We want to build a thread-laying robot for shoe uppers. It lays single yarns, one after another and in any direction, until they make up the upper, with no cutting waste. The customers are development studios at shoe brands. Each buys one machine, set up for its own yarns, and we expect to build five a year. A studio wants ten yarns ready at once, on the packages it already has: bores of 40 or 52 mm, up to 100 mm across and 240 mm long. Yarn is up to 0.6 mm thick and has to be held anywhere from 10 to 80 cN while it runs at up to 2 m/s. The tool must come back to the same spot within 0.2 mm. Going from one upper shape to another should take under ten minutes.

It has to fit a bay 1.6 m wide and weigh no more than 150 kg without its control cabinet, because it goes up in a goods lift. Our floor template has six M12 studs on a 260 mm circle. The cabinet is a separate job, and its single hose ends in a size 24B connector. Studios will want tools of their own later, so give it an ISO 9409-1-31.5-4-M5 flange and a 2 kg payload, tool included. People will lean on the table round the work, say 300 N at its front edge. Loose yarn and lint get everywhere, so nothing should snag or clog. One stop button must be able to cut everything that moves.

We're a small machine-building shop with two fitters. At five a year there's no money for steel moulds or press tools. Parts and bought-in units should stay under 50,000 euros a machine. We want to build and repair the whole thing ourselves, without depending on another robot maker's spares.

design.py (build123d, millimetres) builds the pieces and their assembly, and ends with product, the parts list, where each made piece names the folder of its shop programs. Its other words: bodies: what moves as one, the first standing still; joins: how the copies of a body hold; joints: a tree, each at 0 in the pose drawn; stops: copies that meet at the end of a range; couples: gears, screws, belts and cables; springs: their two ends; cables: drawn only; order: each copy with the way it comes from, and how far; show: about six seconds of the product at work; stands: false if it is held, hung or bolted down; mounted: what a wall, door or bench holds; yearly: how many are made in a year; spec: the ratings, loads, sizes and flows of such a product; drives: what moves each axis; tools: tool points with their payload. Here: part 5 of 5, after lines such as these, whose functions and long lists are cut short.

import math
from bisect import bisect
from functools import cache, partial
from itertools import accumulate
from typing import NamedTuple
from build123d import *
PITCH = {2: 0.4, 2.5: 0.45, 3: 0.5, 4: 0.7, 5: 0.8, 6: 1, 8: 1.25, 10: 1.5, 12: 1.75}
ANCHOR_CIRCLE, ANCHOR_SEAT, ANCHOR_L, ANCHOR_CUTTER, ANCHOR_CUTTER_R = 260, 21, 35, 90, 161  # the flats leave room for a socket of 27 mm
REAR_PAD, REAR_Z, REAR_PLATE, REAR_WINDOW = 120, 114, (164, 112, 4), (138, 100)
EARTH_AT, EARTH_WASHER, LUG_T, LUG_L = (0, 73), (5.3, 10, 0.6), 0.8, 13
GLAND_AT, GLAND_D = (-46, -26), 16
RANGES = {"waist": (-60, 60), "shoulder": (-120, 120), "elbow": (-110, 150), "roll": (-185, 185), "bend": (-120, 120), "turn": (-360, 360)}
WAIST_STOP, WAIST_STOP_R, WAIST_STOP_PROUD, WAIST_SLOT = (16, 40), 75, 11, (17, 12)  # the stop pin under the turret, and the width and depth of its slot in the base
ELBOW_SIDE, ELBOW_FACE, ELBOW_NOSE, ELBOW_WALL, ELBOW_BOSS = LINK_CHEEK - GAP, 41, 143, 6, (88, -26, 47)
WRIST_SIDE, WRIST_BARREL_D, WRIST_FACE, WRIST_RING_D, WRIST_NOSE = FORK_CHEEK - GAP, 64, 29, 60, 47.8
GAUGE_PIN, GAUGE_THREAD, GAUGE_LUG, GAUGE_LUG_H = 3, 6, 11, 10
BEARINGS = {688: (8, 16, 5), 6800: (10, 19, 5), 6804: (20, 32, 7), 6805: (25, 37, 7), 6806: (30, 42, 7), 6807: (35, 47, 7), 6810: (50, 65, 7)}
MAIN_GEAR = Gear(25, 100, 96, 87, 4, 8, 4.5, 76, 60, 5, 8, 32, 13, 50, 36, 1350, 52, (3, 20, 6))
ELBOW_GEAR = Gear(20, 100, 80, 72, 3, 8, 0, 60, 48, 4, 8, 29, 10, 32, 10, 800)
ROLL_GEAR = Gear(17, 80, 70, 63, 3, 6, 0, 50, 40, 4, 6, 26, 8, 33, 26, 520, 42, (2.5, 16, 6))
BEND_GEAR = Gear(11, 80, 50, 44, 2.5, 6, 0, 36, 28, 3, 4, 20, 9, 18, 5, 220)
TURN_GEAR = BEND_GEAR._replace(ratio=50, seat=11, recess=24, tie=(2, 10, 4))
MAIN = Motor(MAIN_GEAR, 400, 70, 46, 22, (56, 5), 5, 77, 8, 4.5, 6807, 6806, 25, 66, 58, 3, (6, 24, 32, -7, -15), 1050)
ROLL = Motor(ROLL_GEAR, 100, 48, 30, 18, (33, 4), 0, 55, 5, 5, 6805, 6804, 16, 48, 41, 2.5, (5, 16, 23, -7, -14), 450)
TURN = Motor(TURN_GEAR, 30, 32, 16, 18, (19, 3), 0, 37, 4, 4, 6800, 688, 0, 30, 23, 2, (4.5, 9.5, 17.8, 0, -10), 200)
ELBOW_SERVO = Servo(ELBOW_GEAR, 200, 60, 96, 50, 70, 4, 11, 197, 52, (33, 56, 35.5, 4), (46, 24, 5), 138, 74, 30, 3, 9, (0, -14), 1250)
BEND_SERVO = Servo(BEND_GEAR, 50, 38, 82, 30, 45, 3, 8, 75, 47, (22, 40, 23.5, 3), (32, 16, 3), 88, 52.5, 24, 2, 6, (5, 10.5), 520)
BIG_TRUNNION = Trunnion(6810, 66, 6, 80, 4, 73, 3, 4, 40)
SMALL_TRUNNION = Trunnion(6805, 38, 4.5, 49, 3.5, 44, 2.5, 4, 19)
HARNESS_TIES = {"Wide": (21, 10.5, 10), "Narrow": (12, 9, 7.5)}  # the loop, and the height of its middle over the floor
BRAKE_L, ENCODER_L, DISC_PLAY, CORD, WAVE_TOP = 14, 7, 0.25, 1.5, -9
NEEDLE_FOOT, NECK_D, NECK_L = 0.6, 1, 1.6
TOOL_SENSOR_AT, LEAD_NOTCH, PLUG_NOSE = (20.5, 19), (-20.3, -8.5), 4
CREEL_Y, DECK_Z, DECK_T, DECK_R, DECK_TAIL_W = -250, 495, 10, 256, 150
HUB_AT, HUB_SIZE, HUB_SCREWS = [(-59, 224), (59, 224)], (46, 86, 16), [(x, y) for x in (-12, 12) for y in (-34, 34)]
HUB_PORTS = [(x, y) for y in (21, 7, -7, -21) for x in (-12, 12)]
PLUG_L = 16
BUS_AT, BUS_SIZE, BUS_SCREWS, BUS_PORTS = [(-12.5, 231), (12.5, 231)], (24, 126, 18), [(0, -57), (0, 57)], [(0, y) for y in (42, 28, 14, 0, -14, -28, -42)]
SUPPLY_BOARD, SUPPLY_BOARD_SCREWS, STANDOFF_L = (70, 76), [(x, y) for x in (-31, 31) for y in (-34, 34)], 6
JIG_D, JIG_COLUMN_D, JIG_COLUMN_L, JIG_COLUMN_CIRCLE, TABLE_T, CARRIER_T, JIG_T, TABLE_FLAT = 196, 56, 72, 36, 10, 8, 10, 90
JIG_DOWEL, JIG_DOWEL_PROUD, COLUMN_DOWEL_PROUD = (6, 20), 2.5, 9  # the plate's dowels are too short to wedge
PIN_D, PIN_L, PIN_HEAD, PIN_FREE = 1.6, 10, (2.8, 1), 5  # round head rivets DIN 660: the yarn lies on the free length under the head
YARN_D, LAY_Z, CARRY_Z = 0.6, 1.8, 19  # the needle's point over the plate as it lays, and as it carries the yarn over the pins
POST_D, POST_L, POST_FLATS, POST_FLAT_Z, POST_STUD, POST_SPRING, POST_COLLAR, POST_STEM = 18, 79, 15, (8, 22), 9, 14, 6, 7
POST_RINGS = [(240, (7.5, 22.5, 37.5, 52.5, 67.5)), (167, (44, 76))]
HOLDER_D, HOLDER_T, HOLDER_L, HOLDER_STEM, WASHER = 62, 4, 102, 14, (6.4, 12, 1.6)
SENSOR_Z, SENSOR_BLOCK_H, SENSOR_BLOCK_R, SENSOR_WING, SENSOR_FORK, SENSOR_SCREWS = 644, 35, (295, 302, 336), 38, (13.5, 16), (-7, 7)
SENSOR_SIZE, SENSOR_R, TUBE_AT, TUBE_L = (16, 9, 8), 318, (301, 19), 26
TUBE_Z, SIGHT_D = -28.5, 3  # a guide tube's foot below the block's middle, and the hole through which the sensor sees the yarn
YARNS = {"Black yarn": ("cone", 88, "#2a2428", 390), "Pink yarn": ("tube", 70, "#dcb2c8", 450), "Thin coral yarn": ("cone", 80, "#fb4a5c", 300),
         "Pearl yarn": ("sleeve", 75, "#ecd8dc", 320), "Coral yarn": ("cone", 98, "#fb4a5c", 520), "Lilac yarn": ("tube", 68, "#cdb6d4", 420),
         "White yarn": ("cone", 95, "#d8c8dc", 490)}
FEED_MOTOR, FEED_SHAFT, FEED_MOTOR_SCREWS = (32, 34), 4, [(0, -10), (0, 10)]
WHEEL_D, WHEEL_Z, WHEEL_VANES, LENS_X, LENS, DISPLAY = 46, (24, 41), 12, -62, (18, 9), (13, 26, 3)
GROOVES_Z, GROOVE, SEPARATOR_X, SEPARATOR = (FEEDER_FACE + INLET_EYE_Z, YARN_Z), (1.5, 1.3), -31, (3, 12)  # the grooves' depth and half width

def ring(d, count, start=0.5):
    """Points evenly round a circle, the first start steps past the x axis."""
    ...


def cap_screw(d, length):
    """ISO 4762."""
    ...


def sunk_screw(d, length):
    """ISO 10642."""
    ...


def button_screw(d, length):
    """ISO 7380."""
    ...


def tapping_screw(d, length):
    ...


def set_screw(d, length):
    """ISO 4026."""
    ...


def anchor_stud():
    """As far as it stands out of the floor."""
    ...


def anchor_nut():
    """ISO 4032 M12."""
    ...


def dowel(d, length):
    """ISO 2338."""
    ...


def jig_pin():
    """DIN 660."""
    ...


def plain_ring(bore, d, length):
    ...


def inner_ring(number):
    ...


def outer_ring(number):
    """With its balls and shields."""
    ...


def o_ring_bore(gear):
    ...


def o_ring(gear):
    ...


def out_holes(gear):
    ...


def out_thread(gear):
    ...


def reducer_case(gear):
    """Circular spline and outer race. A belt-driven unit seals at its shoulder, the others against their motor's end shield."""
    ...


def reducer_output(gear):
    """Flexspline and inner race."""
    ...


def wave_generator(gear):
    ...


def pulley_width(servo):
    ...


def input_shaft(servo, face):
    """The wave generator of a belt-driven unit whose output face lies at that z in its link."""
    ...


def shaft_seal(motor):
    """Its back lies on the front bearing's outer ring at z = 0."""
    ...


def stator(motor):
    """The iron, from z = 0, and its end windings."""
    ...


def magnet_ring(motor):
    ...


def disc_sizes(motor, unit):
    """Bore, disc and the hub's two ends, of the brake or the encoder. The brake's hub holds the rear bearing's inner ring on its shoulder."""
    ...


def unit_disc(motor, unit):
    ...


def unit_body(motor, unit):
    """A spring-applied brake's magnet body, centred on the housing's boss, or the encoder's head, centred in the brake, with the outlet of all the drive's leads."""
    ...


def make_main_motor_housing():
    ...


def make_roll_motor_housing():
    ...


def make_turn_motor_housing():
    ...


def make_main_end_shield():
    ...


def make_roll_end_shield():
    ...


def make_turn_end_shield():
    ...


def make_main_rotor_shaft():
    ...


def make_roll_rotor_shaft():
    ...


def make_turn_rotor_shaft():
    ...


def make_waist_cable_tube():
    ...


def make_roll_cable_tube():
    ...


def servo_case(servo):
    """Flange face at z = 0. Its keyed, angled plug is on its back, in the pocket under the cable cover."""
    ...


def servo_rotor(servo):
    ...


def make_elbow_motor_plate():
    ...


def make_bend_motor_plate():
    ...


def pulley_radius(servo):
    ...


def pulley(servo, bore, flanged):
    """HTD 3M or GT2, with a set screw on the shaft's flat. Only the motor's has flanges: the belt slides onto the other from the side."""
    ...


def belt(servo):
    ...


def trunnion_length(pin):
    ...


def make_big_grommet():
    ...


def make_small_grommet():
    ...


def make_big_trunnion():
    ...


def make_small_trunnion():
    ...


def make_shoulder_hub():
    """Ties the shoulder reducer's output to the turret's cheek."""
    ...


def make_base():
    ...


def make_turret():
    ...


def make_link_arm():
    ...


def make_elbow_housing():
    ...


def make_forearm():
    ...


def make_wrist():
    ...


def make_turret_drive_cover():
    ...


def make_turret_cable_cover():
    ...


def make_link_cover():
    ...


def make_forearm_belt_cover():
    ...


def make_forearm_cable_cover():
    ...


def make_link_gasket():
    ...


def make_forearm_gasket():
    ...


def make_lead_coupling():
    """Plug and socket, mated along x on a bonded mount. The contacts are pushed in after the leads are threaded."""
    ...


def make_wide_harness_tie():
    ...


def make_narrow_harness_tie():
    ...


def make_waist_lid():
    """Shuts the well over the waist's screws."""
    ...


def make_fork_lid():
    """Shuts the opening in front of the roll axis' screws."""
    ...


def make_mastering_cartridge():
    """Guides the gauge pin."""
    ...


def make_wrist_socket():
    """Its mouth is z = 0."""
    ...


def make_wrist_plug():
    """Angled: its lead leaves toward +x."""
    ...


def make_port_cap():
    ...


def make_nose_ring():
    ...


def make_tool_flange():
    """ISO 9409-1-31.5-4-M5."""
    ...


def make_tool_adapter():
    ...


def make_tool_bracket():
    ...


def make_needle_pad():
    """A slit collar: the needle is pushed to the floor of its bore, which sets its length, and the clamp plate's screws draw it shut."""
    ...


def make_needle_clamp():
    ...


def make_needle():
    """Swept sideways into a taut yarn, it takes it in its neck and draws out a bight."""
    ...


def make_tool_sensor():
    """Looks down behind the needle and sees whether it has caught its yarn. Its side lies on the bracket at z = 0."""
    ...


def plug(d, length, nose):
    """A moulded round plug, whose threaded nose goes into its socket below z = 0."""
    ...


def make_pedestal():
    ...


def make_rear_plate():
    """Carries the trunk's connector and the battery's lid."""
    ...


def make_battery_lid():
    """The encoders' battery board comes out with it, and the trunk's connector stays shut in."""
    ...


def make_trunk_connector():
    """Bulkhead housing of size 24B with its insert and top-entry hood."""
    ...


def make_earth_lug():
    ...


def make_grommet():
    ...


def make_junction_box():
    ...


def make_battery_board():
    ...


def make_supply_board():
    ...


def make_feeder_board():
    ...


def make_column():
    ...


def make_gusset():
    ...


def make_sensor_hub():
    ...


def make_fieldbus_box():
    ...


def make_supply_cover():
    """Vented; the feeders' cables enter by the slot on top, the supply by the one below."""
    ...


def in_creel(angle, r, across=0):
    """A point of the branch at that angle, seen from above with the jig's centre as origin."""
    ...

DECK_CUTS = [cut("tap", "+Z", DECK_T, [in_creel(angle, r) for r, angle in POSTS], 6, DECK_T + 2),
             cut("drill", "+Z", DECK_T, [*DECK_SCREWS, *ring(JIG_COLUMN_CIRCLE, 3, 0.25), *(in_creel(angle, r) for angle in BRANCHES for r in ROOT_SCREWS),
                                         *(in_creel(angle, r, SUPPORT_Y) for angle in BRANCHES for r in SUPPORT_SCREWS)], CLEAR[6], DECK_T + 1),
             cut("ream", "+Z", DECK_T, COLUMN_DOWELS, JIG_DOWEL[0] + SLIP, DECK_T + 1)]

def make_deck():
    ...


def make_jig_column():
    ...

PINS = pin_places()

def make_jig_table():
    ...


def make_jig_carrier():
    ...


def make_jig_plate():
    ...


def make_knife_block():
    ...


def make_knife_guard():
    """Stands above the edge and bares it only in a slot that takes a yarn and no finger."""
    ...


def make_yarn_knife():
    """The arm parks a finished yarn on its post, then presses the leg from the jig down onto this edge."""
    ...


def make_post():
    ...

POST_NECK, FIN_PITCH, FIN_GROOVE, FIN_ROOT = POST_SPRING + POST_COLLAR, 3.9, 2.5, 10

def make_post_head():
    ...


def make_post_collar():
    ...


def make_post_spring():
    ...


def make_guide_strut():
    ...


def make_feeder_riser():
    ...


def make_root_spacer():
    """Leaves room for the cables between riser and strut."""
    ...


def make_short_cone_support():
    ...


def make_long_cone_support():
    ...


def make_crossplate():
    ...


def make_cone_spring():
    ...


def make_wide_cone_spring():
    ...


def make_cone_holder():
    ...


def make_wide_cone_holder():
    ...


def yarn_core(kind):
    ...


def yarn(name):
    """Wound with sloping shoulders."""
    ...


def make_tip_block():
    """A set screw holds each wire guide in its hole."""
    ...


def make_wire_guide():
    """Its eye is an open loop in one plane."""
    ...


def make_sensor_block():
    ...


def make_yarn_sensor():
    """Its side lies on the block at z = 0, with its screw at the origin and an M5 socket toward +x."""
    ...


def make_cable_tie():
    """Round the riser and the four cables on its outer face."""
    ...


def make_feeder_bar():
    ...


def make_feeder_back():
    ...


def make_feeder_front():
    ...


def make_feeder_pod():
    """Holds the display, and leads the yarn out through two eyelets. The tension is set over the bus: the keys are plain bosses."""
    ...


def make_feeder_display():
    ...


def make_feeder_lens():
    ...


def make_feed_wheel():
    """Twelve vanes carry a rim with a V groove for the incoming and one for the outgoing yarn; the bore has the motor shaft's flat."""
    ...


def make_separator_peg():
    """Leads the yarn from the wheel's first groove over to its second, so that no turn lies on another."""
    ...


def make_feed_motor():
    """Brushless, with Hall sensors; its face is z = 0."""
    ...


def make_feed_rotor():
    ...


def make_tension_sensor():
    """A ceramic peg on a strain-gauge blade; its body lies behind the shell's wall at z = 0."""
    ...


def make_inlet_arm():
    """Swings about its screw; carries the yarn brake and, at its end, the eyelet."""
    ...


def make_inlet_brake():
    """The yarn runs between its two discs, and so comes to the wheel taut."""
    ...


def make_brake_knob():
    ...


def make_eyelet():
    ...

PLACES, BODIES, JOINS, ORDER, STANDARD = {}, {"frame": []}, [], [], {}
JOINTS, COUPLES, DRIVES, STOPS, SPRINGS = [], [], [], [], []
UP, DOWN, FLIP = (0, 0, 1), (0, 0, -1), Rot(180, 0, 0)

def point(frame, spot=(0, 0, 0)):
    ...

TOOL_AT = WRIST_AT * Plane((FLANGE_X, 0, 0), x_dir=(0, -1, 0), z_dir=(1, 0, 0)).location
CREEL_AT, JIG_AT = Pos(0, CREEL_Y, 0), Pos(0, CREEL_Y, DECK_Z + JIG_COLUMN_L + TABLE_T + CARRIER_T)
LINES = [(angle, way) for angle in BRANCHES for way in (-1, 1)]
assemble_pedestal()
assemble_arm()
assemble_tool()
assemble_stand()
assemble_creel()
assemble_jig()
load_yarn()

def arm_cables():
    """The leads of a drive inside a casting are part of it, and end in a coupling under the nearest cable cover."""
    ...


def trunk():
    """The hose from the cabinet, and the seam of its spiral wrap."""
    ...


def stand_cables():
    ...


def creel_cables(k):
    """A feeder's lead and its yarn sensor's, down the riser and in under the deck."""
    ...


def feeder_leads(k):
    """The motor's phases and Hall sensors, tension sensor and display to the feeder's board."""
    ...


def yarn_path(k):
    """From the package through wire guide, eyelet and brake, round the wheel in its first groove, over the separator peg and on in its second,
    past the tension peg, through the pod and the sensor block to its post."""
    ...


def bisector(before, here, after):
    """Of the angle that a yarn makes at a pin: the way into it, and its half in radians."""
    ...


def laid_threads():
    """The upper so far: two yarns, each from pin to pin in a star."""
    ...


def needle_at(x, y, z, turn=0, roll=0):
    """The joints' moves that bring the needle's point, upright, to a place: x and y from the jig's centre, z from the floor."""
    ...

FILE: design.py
def show():
    """For each pin the needle catches the yarn between the last pin and the guide tube,
    carries that bight over the heads, lowers it behind the pin and backs out of it. So fresh yarn slides round the needle only, and the needle rises empty."""
    jig, neck = JIG_AT.position.Z + JIG_T, NEEDLE_FOOT + NECK_L / 2
    low, high, tube = jig + LAY_Z, jig + CARRY_Z, Vector(in_creel(0, TUBE_AT[0], -TUBE_AT[1]))
    last, last_z, fed, path = Vector(in_creel(-POST_RINGS[0][1][0], POST_RINGS[0][0])), DECK_Z + POST_L + POST_NECK, 0, []
    for place in ((50, 64), (-59, 25), (51, 0)):
        k = min(range(len(PINS)), key=lambda k: math.dist(PINS[k], place))
        pin, leg = Vector(PINS[k]), tube - last
        along = min(0.5, 40 / leg.length)
        catch, catch_z, push = last + leg * along, last_z + (SENSOR_Z + TUBE_Z - last_z) * along - neck, leg.normalized().rotate(Axis.Z, math.copysign(90, leg.cross(pin - last).Z))
        inward, half = bisector(last, pin, tube)
        behind = pin - inward * max(4.5, PIN_HEAD[0] / 2 / math.sin(half))
        gap = min(((pin + Vector(PINS[(k + step) % len(PINS)])) / 2 for step in (-1, 1)), key=lambda spot: (spot - behind).length)
        out = (gap - pin).rotate(Axis.Z, math.copysign(90, (gap - pin).cross(pin).Z))
        drawn_in = (pin - last).length + (tube - pin).length - leg.length
        for spot, z, more, seconds in ((catch - push * 4, high + 8, 0, 0.4 if path else 1.2), (catch - push * 4, catch_z, 0, 0.15), (catch + push * 3, catch_z, 0, 0.1), (catch + push * 10, high, 0, 0.15),
                                       (behind, high, drawn_in, 0.3 + drawn_in / 1000), (behind, low, 0, 0.15), (gap + out, low, 0, 0.1), (gap - out, low, 0, 0.1),
                                       (pin + inward * 12, low, 0, 0.1), (pin + inward * 12, high, 0, 0.15)):
            fed += more
            path.append({"move": {**needle_at(spot.X, spot.Y, z), "feed wheel 5": -round(math.degrees(fed / (WHEEL_D / 2 - 1)))}, "seconds": round(seconds, 2)})
        last, last_z = pin, low + neck
    return path + [{"move": needle_at(0, -60, high + 150, 50, 50), "seconds": 1}, {"move": dict.fromkeys(RANGES, 0), "seconds": 1}]


# ======== Materials, finishes and what is bought

WHITE, BARE = "#f1ebe4 paint", "aluminium"
MADE = {name: {"folder": name.lower().replace(" ", "_"), "material": material, "finish": finish} for material, finish, names in (
    ("cast iron", WHITE, ["Pedestal"]),
    ("aluminium A356", WHITE, ["Base", "Turret", "Link arm", "Elbow housing", "Forearm", "Wrist"]),
    ("PA12", WHITE, ["Turret drive cover", "Turret cable cover", "Link cover", "Forearm belt cover", "Forearm cable cover", "Waist lid", "Fork lid", "Feeder front"]),
    ("PA12", "#e9e2e6 plastic", ["Cone holder", "Wide cone holder", "Feeder pod"]),
    ("PA12", "#d8d0c4 paint", ["Supply cover"]),
    ("PA12", "#7d747a paint", ["Feeder back"]),
    ("PA12", "#b8b0ac paint", ["Inlet arm"]),
    ("PA12", "#241e1e plastic", ["Feed wheel", "Needle pad", "Cone spring", "Wide cone spring"]),
    ("resin", "#b81424 plastic", ["Feeder lens"]),
    ("foam", "dark grey rubber", ["Link gasket", "Forearm gasket"]),
    ("aluminium 6061-T6", BARE, ["Main motor housing", "Roll motor housing", "Turn motor housing", "Main end shield", "Roll end shield", "Turn end shield", "Shoulder hub", "Big trunnion",
                                 "Small trunnion", "Tool bracket", "Needle clamp", "Jig table", "Jig carrier", "Jig plate", "Knife block", "Sensor block", "Feeder bar", "Waist cable tube", "Roll cable tube"]),
    ("aluminium 6061-T6", "black anodised aluminium", ["Nose ring"]),
    ("aluminium 6061-T6", WHITE, ["Tool adapter", "Deck", "Jig column", "Tip block", "Root spacer"]),
    ("steel C45", "steel", ["Main rotor shaft", "Roll rotor shaft", "Turn rotor shaft"]),
    ("steel C45", WHITE, ["Guide strut"]),
    ("mild steel S235", "zinc steel", ["Elbow motor plate", "Bend motor plate"]),
    ("mild steel S235", WHITE, ["Rear plate", "Battery lid", "Column", "Gusset", "Knife guard", "Feeder riser", "Short cone support", "Long cone support", "Crossplate"]),
    ("stainless steel 303", "stainless steel", ["Tool flange", "Post", "Post head", "Post collar"]),
    ("stainless steel 304", "stainless steel", ["Wire guide", "Post spring"]),
    ("stainless steel 420", "stainless steel", ["Yarn knife", "Needle"]),
    ("FR4", "green plastic", ["Battery board", "Supply board", "Feeder board"])) for name in names}


def thread(d, start, end, male=False):
    return {"male": male, "d": d, "pitch": PITCH[d], "from": list(start), "to": list(end)}


def tapped(d, points, top, deep):
    return [thread(d, (x, y, top), (x, y, top - deep)) for x, y in points]


def coupling(d, mouth=None, way=DOWN):
    """The thread of a round connector (IEC 61076-2): a plug's nose, or a socket from its mouth inward."""
    start = Vector(mouth or (0, 0, 0))
    return {"male": not mouth, "d": d, "pitch": {5: 0.5, 8: 1}[d], "from": list(start), "to": list(start + Vector(way) * (PLUG_NOSE + bool(mouth)))}


def bought(name, finish, grams, material="steel", **more):
    return {"bought": name, "finish": finish, "grams": round(grams, 1), "material": material, **more}


MADE["Cone spring"]["flexible"] = MADE["Wide cone spring"]["flexible"] = True
MADE["Deck"]["threads"] = tapped(6, DECK_CUTS[0].at, DECK_T, DECK_T)
MADE["Post"]["threads"] = [thread(6, (0, 0, -2), (0, 0, -POST_STUD), True), *tapped(5, [(0, 0)], POST_L, 11)]
MADE["Post head"]["threads"] = [thread(5, (0, 0, -2), (0, 0, -8), True)]
BOUGHT = {
    "Trunk connector": bought("heavy-duty connector size 24B, 108-pole 250 V 10 A, keyed, with top-entry hood", "dark grey paint", 620, "aluminium"),
    "Lead coupling": bought("keyed hybrid coupling, 16-pole 250 V 9 A, on a bonded mount", "black plastic", 8, "PA6"),
    "Grommet": bought(f"grommet {GLAND_D} x {REAR_PLATE[2]}", "black rubber", 1, "rubber"),
    **{f"{size} grommet": bought(f"grommet {pin.bore} x {trunnion_length(pin):g}", "black rubber", pin.bore / 12, "rubber") for size, pin in (("Big", BIG_TRUNNION), ("Small", SMALL_TRUNNION))},
    "Wrist socket": bought("M5 panel socket, keyed", "nickel", 1.5, "brass", threads=[coupling(5, (0, 0, 0))]),
    "Wrist plug": bought("M5 plug, keyed, angled", "black plastic", 1, "TPU", threads=[coupling(5)]),
    "Earth washer": bought("serrated lock washer DIN 6798 A 5.3", "zinc steel", 0.3),
    "Earth lug": bought("ring terminal M5, 2.5 mm2", "copper", 1, "copper"),
    "Washer M6": {"bought": "ISO7089 M6", "finish": "zinc steel"},
    "Board spacer": bought("spacer 3.2 x 6 x 6", "white plastic", 0.2, "PA6"),
    "Junction box": bought("junction box IP65 with terminals, 24 V 16 A", WHITE, 240, "aluminium"),
    "Sensor hub": bought("sensor hub, 8 x M8, 24 V", "black plastic", 130, "PA6", threads=[coupling(8, (*port, HUB_SIZE[2] + 3), DOWN) for port in HUB_PORTS]),
    "Fieldbus box": bought("EtherCAT box IP67 with IO-Link and RS-485 master ports, M8, 24 V 4 A", "black plastic", 120, "PA6", threads=[coupling(8, (*port, BUS_SIZE[2] + 3), DOWN) for port in BUS_PORTS]),
    "Bus plug": bought("M8 plug, keyed", "#f0701c plastic", 2, "TPU", threads=[coupling(8)]),
    "Bus cap": bought("M8 sealing cap", "#f0701c plastic", 1, "TPU", threads=[coupling(8)]),
    "Black plug": bought("M8 plug, keyed, black", "black plastic", 2, "TPU", threads=[coupling(8)]),
    "Sensor plug": bought("M5 plug, keyed", "#f0701c plastic", 1.5, "TPU", threads=[coupling(5)]),
    "Tool plug": bought("M5 plug, keyed, short", "#e03c14 plastic", 1, "TPU", threads=[coupling(5)]),
    "Tool sensor": bought("optical yarn sensor 24 V, M5 socket", "stainless steel", 6, threads=[coupling(5, (-16, 10, 2.5), (1, 0, 0))]),
    "Yarn sensor": bought("optical yarn break sensor 24 V, M5 socket", "stainless steel", 7, threads=[coupling(5, (SENSOR_SIZE[0] + 4, 0, SENSOR_SIZE[2] / 2), (-1, 0, 0))]),
    "Anchor stud": bought("chemical anchor M12, set in the floor", "zinc steel", 30, threads=[thread(12, (0, 0, 0), (0, 0, -ANCHOR_L), True)]),
    "Anchor nut": {"bought": "ISO4032 M12", "finish": "blackened steel"},
    "Guide tube": bought(f"ceramic yarn tube 3 x 1.8 x {TUBE_L}", "black plastic", 0.5, "ceramic"),
    "Mastering cartridge": bought(f"mastering cartridge M{GAUGE_THREAD} for a {GAUGE_PIN} mm gauge pin", "stainless steel", 4, threads=[thread(GAUGE_THREAD, (0, 0, 0), (0, 0, 0.5 - GAUGE_LUG_H), True)]),
    "Port cap": bought("blanking plug M5", "black plastic", 1, "PA6", threads=[thread(5, (0, 0, 0), (0, 0, -6), True)]),
    "Waist stop": bought("parallel pin ISO 2338 {} x {}".format(*WAIST_STOP), "steel", 63),
    **{f"{size} harness tie": bought(f"cable tie 3.6 x {5 * loop:.0f} on a bonded mount", "black plastic", 0.8, "PA6") for size, (loop, *_) in HARNESS_TIES.items()},
    "Cable tie": bought("cable tie 3.6 x 140", "black plastic", 0.6, "PA6"),
    "Feed motor": bought("brushless motor 32 mm, 24 V 15 W, with Hall sensors", "steel", 95, threads=tapped(2.5, FEED_MOTOR_SCREWS, 0, 5)),
    "Feed rotor": bought("brushless motor 32 mm, 24 V 15 W, with Hall sensors", "steel", 28),
    "Tension sensor": bought("yarn tension sensor 100 cN, strain-gauge bridge 5 V", "light grey plastic", 3, "ceramic"),
    "Feeder display": bought("OLED display 26 x 13, I2C, 5 V", "#2c2a20 plastic", 2, "glass"),
    "Inlet brake": bought("magnetic yarn brake", "#4a464c plastic", 6),
    "Brake knob": bought("magnetic yarn brake", "#2f98a4 plastic", 1, "acetal"),
    "Eyelet": bought("ceramic eyelet 1.8", "white plastic", 0.3, "ceramic"),
    "Separator peg": bought("ceramic yarn guide peg {} x {}".format(*SEPARATOR), "white plastic", 0.4, "ceramic"),
    "Jig pin": bought(f"round head rivet DIN 660 {PIN_D} x {PIN_L}, polished", "stainless steel", 0.2, "stainless steel 304"),
    **{f"Dowel {size}": {"bought": f"ISO2338 {size}"} for size in ("8x20", "6x20", "5x24", "3x12")},
    **{f"Bearing {number} {part}": {"bought": f"BEARING {number}"} for number in (688, 6800, 6804, 6805) for part in ("inner", "outer")},
    **{f"Bearing {number} {part}": bought("ball bearing {} 2RS, {} x {} x {}".format(number, *BEARINGS[number]), "steel", share * grams)
       for number, grams in ((6806, 26), (6807, 29), (6810, 52)) for part, share in (("inner", 0.35), ("outer", 0.65))},
    **{name: bought(f"yarn package, {kind} of {grams} g", f"{colour} plastic", grams, "polyester yarn", prop=True) for name, (kind, _, colour, grams) in YARNS.items()},
    **{f"{name} core": bought(f"yarn {kind}", f"{colour} plastic", grams, material, prop=True, inside="#5a3a26 paint") for name, kind, colour, grams, material in (
        ("Orange", "cone", "#e8873c", 30, "PP"), ("Yellow", "cone", "#ddd58a", 30, "PP"), ("Red", "cone", "#c81432", 30, "PP"), ("Green", "cone", "#6a8a34", 30, "PP"),
        ("Navy", "tube", "#44488c", 90, "card"), ("Blue", "tube", "#6a8cd0", 90, "card"), ("Card", "sleeve", "#c8a488", 50, "card"))}}
for size, gear in (("Main", MAIN_GEAR), ("Elbow", ELBOW_GEAR), ("Roll", ROLL_GEAR), ("Bend", BEND_GEAR), ("Turn", TURN_GEAR)):
    unit = f"strain wave reducer unit size {gear.size}, {gear.ratio}:1, with crossed roller bearing and lip seals"
    BOUGHT[f"{size} reducer case"] = bought(unit, "blackened steel", 0.47 * gear.grams)
    BOUGHT[f"{size} reducer output"] = bought(unit, "steel", 0.47 * gear.grams, threads=tapped(gear.out_screw, out_holes(gear), 0, out_thread(gear)))
    BOUGHT[f"{size} {'input shaft' if size in ('Elbow', 'Bend') else 'wave generator'}"] = bought(unit, "steel", 0.06 * gear.grams)
    BOUGHT[f"{size} O-ring"] = {"bought": f"ORING {o_ring_bore(gear)}x{CORD}", "material": "rubber NBR"}
for size, motor in (("Main", MAIN), ("Roll", ROLL), ("Turn", TURN)):
    magnet_share = 0.0076 * magnet_ring(motor).volume / motor.grams  # sintered NdFeB
    for parts, unit, finish, shares in ((("stator", "magnet ring"), f"frameless servo motor {motor.stator} x {motor.stack + 2 * motor.turns[1]}, 200 V {motor.watts} W", "copper", (0.5, magnet_share)),
                                        (("brake", "brake disc"), f"spring-applied brake {motor.brake} mm, 24 V", "blackened steel", (0.29, 0.03)),
                                        (("encoder", "encoder disc"), f"multi-turn absolute encoder 17 bit, 5 V, bore {disc_sizes(motor, 'encoder')[0]}, with lead outlet", "black plastic", (0.05, 0.01))):
        BOUGHT[f"{size} {parts[0]}"], BOUGHT[f"{size} {parts[1]}"] = bought(unit, finish, shares[0] * motor.grams), bought(unit, "steel", shares[1] * motor.grams)
    BOUGHT[f"{size} shaft seal"] = bought("rotary shaft seal {} x {} x {}".format(*BEARINGS[motor.front][:2], motor.seal), "black rubber", BEARINGS[motor.front][0] / 7, "rubber FKM")

for size, servo, profile in (("Elbow", ELBOW_SERVO, "HTD 3M"), ("Bend", BEND_SERVO, "GT2")):
    unit = f"short-frame servo motor {servo.width} x {servo.length}, 200 V {servo.watts} W, with 24 V brake and absolute encoder"
    BOUGHT[f"{size} servo"] = bought(unit, "black paint", 0.8 * servo.grams, threads=tapped(servo.screw, ring(servo.circle, 4), 0, 10))
    BOUGHT[f"{size} servo rotor"] = bought(unit, "steel", 0.2 * servo.grams)
    middle = pulley_width(servo) / 2
    for piece, bore, flanges in (("motor pulley", servo.shaft, "two"), ("pulley", servo.gear.seat, "no")):
        BOUGHT[f"{size} {piece}"] = bought(f"timing pulley {profile}, {servo.teeth} teeth, bore {bore}, {flanges} flanges", BARE, 2.2 * servo.pitch ** 2, "aluminium",
                                           threads=[thread(3, (pulley_radius(servo), 0, middle), (bore / 2, 0, middle))])
    BOUGHT[f"{size} belt"] = bought(f"timing belt {profile}, {2 * servo.centres + servo.teeth * servo.pitch} x {servo.belt}", "black rubber", servo.belt, "rubber")


def placed(piece, shape):
    return [place * shape for place in PLACES[piece]]


if __name__ == "__main__":
    assembly = Compound(children=[
        *placed("Pedestal", make_pedestal()),  # Pedestal
        *placed("Anchor stud", anchor_stud()),  # Anchor stud
        *placed("Anchor nut", anchor_nut()),  # Anchor nut
        *placed("Earth washer", plain_ring(*EARTH_WASHER)),  # Earth washer
        *placed("Earth lug", make_earth_lug()),  # Earth lug
        *placed("Rear plate", make_rear_plate()),  # Rear plate
        *placed("Trunk connector", make_trunk_connector()),  # Trunk connector
        *placed("Grommet", make_grommet()),  # Grommet
        *placed("Battery lid", make_battery_lid()),  # Battery lid
        *placed("Board spacer", plain_ring(3.2, 6, STANDOFF_L)),  # Board spacer
        *placed("Battery board", make_battery_board()),  # Battery board
        *placed("Junction box", make_junction_box()),  # Junction box
        *placed("Dowel 8x20", dowel(8, 20)),  # Dowel 8x20
        *placed("Base", make_base()),  # Base
        *placed("Main reducer case", reducer_case(MAIN_GEAR)),  # Main reducer case
        *placed("Main reducer output", reducer_output(MAIN_GEAR)),  # Main reducer output
        *placed("Main wave generator", wave_generator(MAIN_GEAR)),  # Main wave generator
        *placed("Main rotor shaft", make_main_rotor_shaft()),  # Main rotor shaft
        *placed("Main magnet ring", magnet_ring(MAIN)),  # Main magnet ring
        *placed("Main O-ring", o_ring(MAIN_GEAR)),  # Main O-ring
        *placed("Main end shield", make_main_end_shield()),  # Main end shield
        *placed("Bearing 6807 inner", inner_ring(6807)),  # Bearing 6807 inner
        *placed("Bearing 6807 outer", outer_ring(6807)),  # Bearing 6807 outer
        *placed("Main shaft seal", shaft_seal(MAIN)),  # Main shaft seal
        *placed("Main motor housing", make_main_motor_housing()),  # Main motor housing
        *placed("Bearing 6806 inner", inner_ring(6806)),  # Bearing 6806 inner
        *placed("Bearing 6806 outer", outer_ring(6806)),  # Bearing 6806 outer
        *placed("Main stator", stator(MAIN)),  # Main stator
        *placed("Main brake", unit_body(MAIN, "brake")),  # Main brake
        *placed("Main brake disc", unit_disc(MAIN, "brake")),  # Main brake disc
        *placed("Main encoder", unit_body(MAIN, "encoder")),  # Main encoder
        *placed("Main encoder disc", unit_disc(MAIN, "encoder")),  # Main encoder disc
        *placed("Waist cable tube", make_waist_cable_tube()),  # Waist cable tube
        *placed("Turret", make_turret()),  # Turret
        *placed("Waist stop", dowel(*WAIST_STOP)),  # Waist stop
        *placed("Waist lid", make_waist_lid()),  # Waist lid
        *placed("Link arm", make_link_arm()),  # Link arm
        *placed("Shoulder hub", make_shoulder_hub()),  # Shoulder hub
        *placed("Big trunnion", make_big_trunnion()),  # Big trunnion
        *placed("Bearing 6810 inner", inner_ring(6810)),  # Bearing 6810 inner
        *placed("Bearing 6810 outer", outer_ring(6810)),  # Bearing 6810 outer
        *placed("Big grommet", make_big_grommet()),  # Big grommet
        *placed("Elbow housing", make_elbow_housing()),  # Elbow housing
        *placed("Elbow reducer case", reducer_case(ELBOW_GEAR)),  # Elbow reducer case
        *placed("Elbow reducer output", reducer_output(ELBOW_GEAR)),  # Elbow reducer output
        *placed("Elbow input shaft", input_shaft(ELBOW_SERVO, ELBOW_FACE)),  # Elbow input shaft
        *placed("Elbow O-ring", o_ring(ELBOW_GEAR)),  # Elbow O-ring
        *placed("Elbow servo", servo_case(ELBOW_SERVO)),  # Elbow servo
        *placed("Elbow servo rotor", servo_rotor(ELBOW_SERVO)),  # Elbow servo rotor
        *placed("Elbow motor plate", make_elbow_motor_plate()),  # Elbow motor plate
        *placed("Elbow motor pulley", pulley(ELBOW_SERVO, ELBOW_SERVO.shaft, True)),  # Elbow motor pulley
        *placed("Elbow pulley", pulley(ELBOW_SERVO, ELBOW_GEAR.seat, False)),  # Elbow pulley
        *placed("Elbow belt", belt(ELBOW_SERVO)),  # Elbow belt
        *placed("Roll reducer case", reducer_case(ROLL_GEAR)),  # Roll reducer case
        *placed("Roll reducer output", reducer_output(ROLL_GEAR)),  # Roll reducer output
        *placed("Roll wave generator", wave_generator(ROLL_GEAR)),  # Roll wave generator
        *placed("Roll rotor shaft", make_roll_rotor_shaft()),  # Roll rotor shaft
        *placed("Roll magnet ring", magnet_ring(ROLL)),  # Roll magnet ring
        *placed("Roll O-ring", o_ring(ROLL_GEAR)),  # Roll O-ring
        *placed("Roll end shield", make_roll_end_shield()),  # Roll end shield
        *placed("Bearing 6805 inner", inner_ring(6805)),  # Bearing 6805 inner
        *placed("Bearing 6805 outer", outer_ring(6805)),  # Bearing 6805 outer
        *placed("Roll shaft seal", shaft_seal(ROLL)),  # Roll shaft seal
        *placed("Roll motor housing", make_roll_motor_housing()),  # Roll motor housing
        *placed("Bearing 6804 inner", inner_ring(6804)),  # Bearing 6804 inner
        *placed("Bearing 6804 outer", outer_ring(6804)),  # Bearing 6804 outer
        *placed("Roll stator", stator(ROLL)),  # Roll stator
        *placed("Roll brake", unit_body(ROLL, "brake")),  # Roll brake
        *placed("Roll brake disc", unit_disc(ROLL, "brake")),  # Roll brake disc
        *placed("Roll encoder", unit_body(ROLL, "encoder")),  # Roll encoder
        *placed("Roll encoder disc", unit_disc(ROLL, "encoder")),  # Roll encoder disc
        *placed("Roll cable tube", make_roll_cable_tube()),  # Roll cable tube
        *placed("Forearm", make_forearm()),  # Forearm
        *placed("Fork lid", make_fork_lid()),  # Fork lid
        *placed("Wrist", make_wrist()),  # Wrist
        *placed("Bend reducer case", reducer_case(BEND_GEAR)),  # Bend reducer case
        *placed("Bend reducer output", reducer_output(BEND_GEAR)),  # Bend reducer output
        *placed("Bend input shaft", input_shaft(BEND_SERVO, WRIST_FACE)),  # Bend input shaft
        *placed("Bend O-ring", o_ring(BEND_GEAR)),  # Bend O-ring
        *placed("Bend servo", servo_case(BEND_SERVO)),  # Bend servo
        *placed("Bend servo rotor", servo_rotor(BEND_SERVO)),  # Bend servo rotor
        *placed("Bend motor plate", make_bend_motor_plate()),  # Bend motor plate
        *placed("Bend motor pulley", pulley(BEND_SERVO, BEND_SERVO.shaft, True)),  # Bend motor pulley
        *placed("Bend pulley", pulley(BEND_SERVO, BEND_GEAR.seat, False)),  # Bend pulley
        *placed("Bend belt", belt(BEND_SERVO)),  # Bend belt
        *placed("Small trunnion", make_small_trunnion()),  # Small trunnion
        *placed("Small grommet", make_small_grommet()),  # Small grommet
        *placed("Wrist socket", make_wrist_socket()),  # Wrist socket
        *placed("Wrist plug", make_wrist_plug()),  # Wrist plug
        *placed("Turn reducer case", reducer_case(TURN_GEAR)),  # Turn reducer case
        *placed("Turn reducer output", reducer_output(TURN_GEAR)),  # Turn reducer output
        *placed("Turn wave generator", wave_generator(TURN_GEAR)),  # Turn wave generator
        *placed("Turn rotor shaft", make_turn_rotor_shaft()),  # Turn rotor shaft
        *placed("Turn magnet ring", magnet_ring(TURN)),  # Turn magnet ring
        *placed("Turn O-ring", o_ring(TURN_GEAR)),  # Turn O-ring
        *placed("Turn end shield", make_turn_end_shield()),  # Turn end shield
        *placed("Bearing 6800 inner", inner_ring(6800)),  # Bearing 6800 inner
        *placed("Bearing 6800 outer", outer_ring(6800)),  # Bearing 6800 outer
        *placed("Turn shaft seal", shaft_seal(TURN)),  # Turn shaft seal
        *placed("Turn motor housing", make_turn_motor_housing()),  # Turn motor housing
        *placed("Bearing 688 inner", inner_ring(688)),  # Bearing 688 inner
        *placed("Bearing 688 outer", outer_ring(688)),  # Bearing 688 outer
        *placed("Turn stator", stator(TURN)),  # Turn stator
        *placed("Turn brake", unit_body(TURN, "brake")),  # Turn brake
        *placed("Turn brake disc", unit_disc(TURN, "brake")),  # Turn brake disc
        *placed("Turn encoder", unit_body(TURN, "encoder")),  # Turn encoder
        *placed("Turn encoder disc", unit_disc(TURN, "encoder")),  # Turn encoder disc
        *placed("Nose ring", make_nose_ring()),  # Nose ring
        *placed("Tool flange", make_tool_flange()),  # Tool flange
        *placed("Wide harness tie", make_wide_harness_tie()),  # Wide harness tie
        *placed("Narrow harness tie", make_narrow_harness_tie()),  # Narrow harness tie
        *placed("Lead coupling", make_lead_coupling()),  # Lead coupling
        *placed("Turret drive cover", make_turret_drive_cover()),  # Turret drive cover
        *placed("Turret cable cover", make_turret_cable_cover()),  # Turret cable cover
        *placed("Link gasket", make_link_gasket()),  # Link gasket
        *placed("Link cover", make_link_cover()),  # Link cover
        *placed("Forearm gasket", make_forearm_gasket()),  # Forearm gasket
        *placed("Forearm belt cover", make_forearm_belt_cover()),  # Forearm belt cover
        *placed("Forearm cable cover", make_forearm_cable_cover()),  # Forearm cable cover
        *placed("Port cap", make_port_cap()),  # Port cap
        *placed("Mastering cartridge", make_mastering_cartridge()),  # Mastering cartridge
        *placed("Tool adapter", make_tool_adapter()),  # Tool adapter
        *placed("Dowel 5x24", dowel(5, 24)),  # Dowel 5x24
        *placed("Dowel 3x12", dowel(3, 12)),  # Dowel 3x12
        *placed("Tool bracket", make_tool_bracket()),  # Tool bracket
        *placed("Needle pad", make_needle_pad()),  # Needle pad
        *placed("Needle", make_needle()),  # Needle
        *placed("Needle clamp", make_needle_clamp()),  # Needle clamp
        *placed("Tool sensor", make_tool_sensor()),  # Tool sensor
        *placed("Tool plug", plug(7, 10, 5)),  # Tool plug
        *placed("Column", make_column()),  # Column
        *placed("Gusset", make_gusset()),  # Gusset
        *placed("Sensor hub", make_sensor_hub()),  # Sensor hub
        *placed("Fieldbus box", make_fieldbus_box()),  # Fieldbus box
        *placed("Bus plug", plug(9.5, PLUG_L, 8)),  # Bus plug
        *placed("Black plug", plug(9.5, PLUG_L, 8)),  # Black plug
        *placed("Bus cap", plug(9.5, 6, 8)),  # Bus cap
        *placed("Supply board", make_supply_board()),  # Supply board
        *placed("Supply cover", make_supply_cover()),  # Supply cover
        *placed("Deck", make_deck()),  # Deck
        *placed("Feeder riser", make_feeder_riser()),  # Feeder riser
        *placed("Sensor block", make_sensor_block()),  # Sensor block
        *placed("Guide tube", plain_ring(1.8, 3, TUBE_L)),  # Guide tube
        *placed("Eyelet", make_eyelet()),  # Eyelet
        *placed("Yarn sensor", make_yarn_sensor()),  # Yarn sensor
        *placed("Sensor plug", plug(7.5, PLUG_L, 5)),  # Sensor plug
        *placed("Feeder bar", make_feeder_bar()),  # Feeder bar
        *placed("Feeder back", make_feeder_back()),  # Feeder back
        *placed("Feeder board", make_feeder_board()),  # Feeder board
        *placed("Feeder front", make_feeder_front()),  # Feeder front
        *placed("Feed motor", make_feed_motor()),  # Feed motor
        *placed("Feed rotor", make_feed_rotor()),  # Feed rotor
        *placed("Feed wheel", make_feed_wheel()),  # Feed wheel
        *placed("Tension sensor", make_tension_sensor()),  # Tension sensor
        *placed("Separator peg", make_separator_peg()),  # Separator peg
        *placed("Feeder lens", make_feeder_lens()),  # Feeder lens
        *placed("Feeder pod", make_feeder_pod()),  # Feeder pod
        *placed("Feeder display", make_feeder_display()),  # Feeder display
        *placed("Inlet arm", make_inlet_arm()),  # Inlet arm
        *placed("Inlet brake", make_inlet_brake()),  # Inlet brake
        *placed("Brake knob", make_brake_knob()),  # Brake knob
        *placed("Cable tie", make_cable_tie()),  # Cable tie
        *placed("Root spacer", make_root_spacer()),  # Root spacer
        *placed("Guide strut", make_guide_strut()),  # Guide strut
        *placed("Tip block", make_tip_block()),  # Tip block
        *placed("Wire guide", make_wire_guide()),  # Wire guide
        *placed("Short cone support", make_short_cone_support()),  # Short cone support
        *placed("Crossplate", make_crossplate()),  # Crossplate
        *placed("Cone holder", make_cone_holder()),  # Cone holder
        *placed("Cone spring", make_cone_spring()),  # Cone spring
        *placed("Washer M6", plain_ring(*WASHER)),  # Washer M6
        *placed("Long cone support", make_long_cone_support()),  # Long cone support
        *placed("Wide cone holder", make_wide_cone_holder()),  # Wide cone holder
        *placed("Wide cone spring", make_wide_cone_spring()),  # Wide cone spring
        *placed("Post", make_post()),  # Post
        *placed("Post spring", make_post_spring()),  # Post spring
        *placed("Post collar", make_post_collar()),  # Post collar
        *placed("Post head", make_post_head()),  # Post head
        *placed("Jig column", make_jig_column()),  # Jig column
        *placed("Jig table", make_jig_table()),  # Jig table
        *placed("Dowel 6x20", dowel(*JIG_DOWEL)),  # Dowel 6x20
        *placed("Knife block", make_knife_block()),  # Knife block
        *placed("Knife guard", make_knife_guard()),  # Knife guard
        *placed("Yarn knife", make_yarn_knife()),  # Yarn knife
        *placed("Jig carrier", make_jig_carrier()),  # Jig carrier
        *placed("Jig plate", make_jig_plate()),  # Jig plate
        *placed("Jig pin", jig_pin()),  # Jig pin
        *placed("Orange core", yarn_core("cone")),  # Orange core
        *placed("Black yarn", yarn("Black yarn")),  # Black yarn
        *placed("Navy core", yarn_core("tube")),  # Navy core
        *placed("Pink yarn", yarn("Pink yarn")),  # Pink yarn
        *placed("Yellow core", yarn_core("cone")),  # Yellow core
        *placed("Thin coral yarn", yarn("Thin coral yarn")),  # Thin coral yarn
        *placed("Card core", yarn_core("sleeve")),  # Card core
        *placed("Pearl yarn", yarn("Pearl yarn")),  # Pearl yarn
        *placed("Coral yarn", yarn("Coral yarn")),  # Coral yarn
        *placed("Blue core", yarn_core("tube")),  # Blue core
        *placed("Lilac yarn", yarn("Lilac yarn")),  # Lilac yarn
        *placed("Red core", yarn_core("cone")),  # Red core
        *placed("White yarn", yarn("White yarn")),  # White yarn
        *placed("Green core", yarn_core("cone")),  # Green core
        *placed("Button screw M3x20", button_screw(3, 20)),  # Button screw M3x20
        *placed("Button screw M3x22", button_screw(3, 22)),  # Button screw M3x22
        *placed("Button screw M3x6", button_screw(3, 6)),  # Button screw M3x6
        *placed("Button screw M3x8", button_screw(3, 8)),  # Button screw M3x8
        *placed("Button screw M4x10", button_screw(4, 10)),  # Button screw M4x10
        *placed("Button screw M4x16", button_screw(4, 16)),  # Button screw M4x16
        *placed("Button screw M4x20", button_screw(4, 20)),  # Button screw M4x20
        *placed("Button screw M6x20", button_screw(6, 20)),  # Button screw M6x20
        *placed("Button screw M6x40", button_screw(6, 40)),  # Button screw M6x40
        *placed("Cap screw M10x30", cap_screw(10, 30)),  # Cap screw M10x30
        *placed("Cap screw M2.5x14", cap_screw(2.5, 14)),  # Cap screw M2.5x14
        *placed("Cap screw M2.5x16", cap_screw(2.5, 16)),  # Cap screw M2.5x16
        *placed("Cap screw M2.5x25", cap_screw(2.5, 25)),  # Cap screw M2.5x25
        *placed("Cap screw M2.5x6", cap_screw(2.5, 6)),  # Cap screw M2.5x6
        *placed("Cap screw M2.5x8", cap_screw(2.5, 8)),  # Cap screw M2.5x8
        *placed("Cap screw M2x10", cap_screw(2, 10)),  # Cap screw M2x10
        *placed("Cap screw M2x25", cap_screw(2, 25)),  # Cap screw M2x25
        *placed("Cap screw M3x10", cap_screw(3, 10)),  # Cap screw M3x10
        *placed("Cap screw M3x12", cap_screw(3, 12)),  # Cap screw M3x12
        *placed("Cap screw M3x20", cap_screw(3, 20)),  # Cap screw M3x20
        *placed("Cap screw M3x25", cap_screw(3, 25)),  # Cap screw M3x25
        *placed("Cap screw M3x30", cap_screw(3, 30)),  # Cap screw M3x30
        *placed("Cap screw M3x8", cap_screw(3, 8)),  # Cap screw M3x8
        *placed("Cap screw M4x10", cap_screw(4, 10)),  # Cap screw M4x10
        *placed("Cap screw M4x12", cap_screw(4, 12)),  # Cap screw M4x12
        *placed("Cap screw M4x16", cap_screw(4, 16)),  # Cap screw M4x16
        *placed("Cap screw M4x30", cap_screw(4, 30)),  # Cap screw M4x30
        *placed("Cap screw M4x8", cap_screw(4, 8)),  # Cap screw M4x8
        *placed("Cap screw M5x10", cap_screw(5, 10)),  # Cap screw M5x10
        *placed("Cap screw M5x12", cap_screw(5, 12)),  # Cap screw M5x12
        *placed("Cap screw M5x16", cap_screw(5, 16)),  # Cap screw M5x16
        *placed("Cap screw M6x110", cap_screw(6, 110)),  # Cap screw M6x110
        *placed("Cap screw M6x20", cap_screw(6, 20)),  # Cap screw M6x20
        *placed("Set screw M3x3", set_screw(3, 3)),  # Set screw M3x3
        *placed("Set screw M3x4", set_screw(3, 4)),  # Set screw M3x4
        *placed("Set screw M3x6", set_screw(3, 6)),  # Set screw M3x6
        *placed("Sunk screw M10x35", sunk_screw(10, 35)),  # Sunk screw M10x35
        *placed("Sunk screw M4x16", sunk_screw(4, 16)),  # Sunk screw M4x16
        *placed("Sunk screw M4x25", sunk_screw(4, 25)),  # Sunk screw M4x25
        *placed("Sunk screw M5x20", sunk_screw(5, 20)),  # Sunk screw M5x20
        *placed("Sunk screw M6x20", sunk_screw(6, 20)),  # Sunk screw M6x20
        *placed("Sunk screw M6x25", sunk_screw(6, 25)),  # Sunk screw M6x25
        *placed("Tapping screw 2.2x25", tapping_screw(2.2, 25)),  # Tapping screw 2.2x25
        *placed("Tapping screw 2.2x6.5", tapping_screw(2.2, 6.5)),  # Tapping screw 2.2x6.5
    ])

# Supply, all from the cabinet through the trunk. Its two-channel stop button opens the contactors of the six servo drives (safe torque off), of the brake rail
# and of the feeder rail, so it cuts all sixteen drives.
#   200 V three-phase from six servo drives: waist and shoulder 2.8 A (8.5 A peak), elbow 1.6 A (4.9), roll 1 A (3), bend and turn 0.6 A (1.8).
#   Each drive limits its motor's current to its reducer's peak torque, and trips on overload.
#   24 V 3 A brake rail, one switched output for each brake; 5 V 1 A for the encoders, whose turn counts the battery board keeps.
#   Each axis has two leads of thin-wall PTFE cores from the trunk connector. The motor lead has three phases and earth (0.5 mm2 for waist and shoulder,
#   0.34 for the elbow, 0.14 for the rest) and the brake's pair; the screened signal lead has three pairs of 0.08 mm2: encoder supply, data and battery.
#   Protective earth also goes from the trunk connector to the pedestal's own screw. The tool sensor's three-core lead runs with the harness to the socket on the wrist.
#   Feeder rail, 24 V 10 A, switched by the stop: 2 x 1.5 mm2 through the junction box to the supply board (8 A fuse), which passes 0.7 A (1.1 A fuse) to each feeder.
#   A feeder's board drives its brushless motor, whose current it limits to 2.1 A, and its display, and reads its tension sensor.
#   Logic rail, 24 V with a 4 A fuse in the cabinet, not switched, 0.6 A: through the junction box to the right fieldbus box, and on to the left one.
#   EtherCAT goes to the left box, and on to the right one. Each serves a sensor hub (an input for each of five yarn sensors) by IO-Link,
#   and the right one sets the feeders' tension by RS-485, through the supply board.
CABLES = [*arm_cables(), *trunk(), *stand_cables(), *(lead for k in range(len(LINES)) for lead in creel_cables(k) + feeder_leads(k))]
THREADS = [*map(yarn_path, range(len(LINES))), *laid_threads()]

product = {
    "name": "Thread-laying robot for shoe uppers",
    "yearly": 5,
    "pieces": {**MADE, **BOUGHT, **STANDARD},
    "bodies": BODIES,
    "joins": JOINS,  # round seats are bonded with retaining compound; every screw of the arm and the tool gets threadlocker
    # The ranges are the arm's own. Creel and jig stand within them, and the controller's safe zones keep the arm clear
    # The needle is round and needs no turning: while this tool's short lead is plugged in, the controller keeps the turn axis within 60 degrees either way.
    "joints": JOINTS,
    "stops": STOPS,
    "springs": SPRINGS,
    "couples": COUPLES,
    "drives": DRIVES,
    "tools": [{"on": "Tool flange-1", "at": point(TOOL_AT, (0, 0, 30)), "payload_kg": 2}],
    "cables": CABLES + THREADS,
    "order": ORDER,  # the harness is drawn through before each joint is closed, and the yarn threaded last; neither is a step here
    "show": show(),
    "stands": False,
    "mounted": ["Pedestal-1"],  # by six studs that are bonded 110 deep in the floor and drawn only above it
    "spec": {"grams": 120000, "mates": [["Tool flange-1", "PCD 31.5"], ["Pedestal-1", "PCD 260"]]},
}
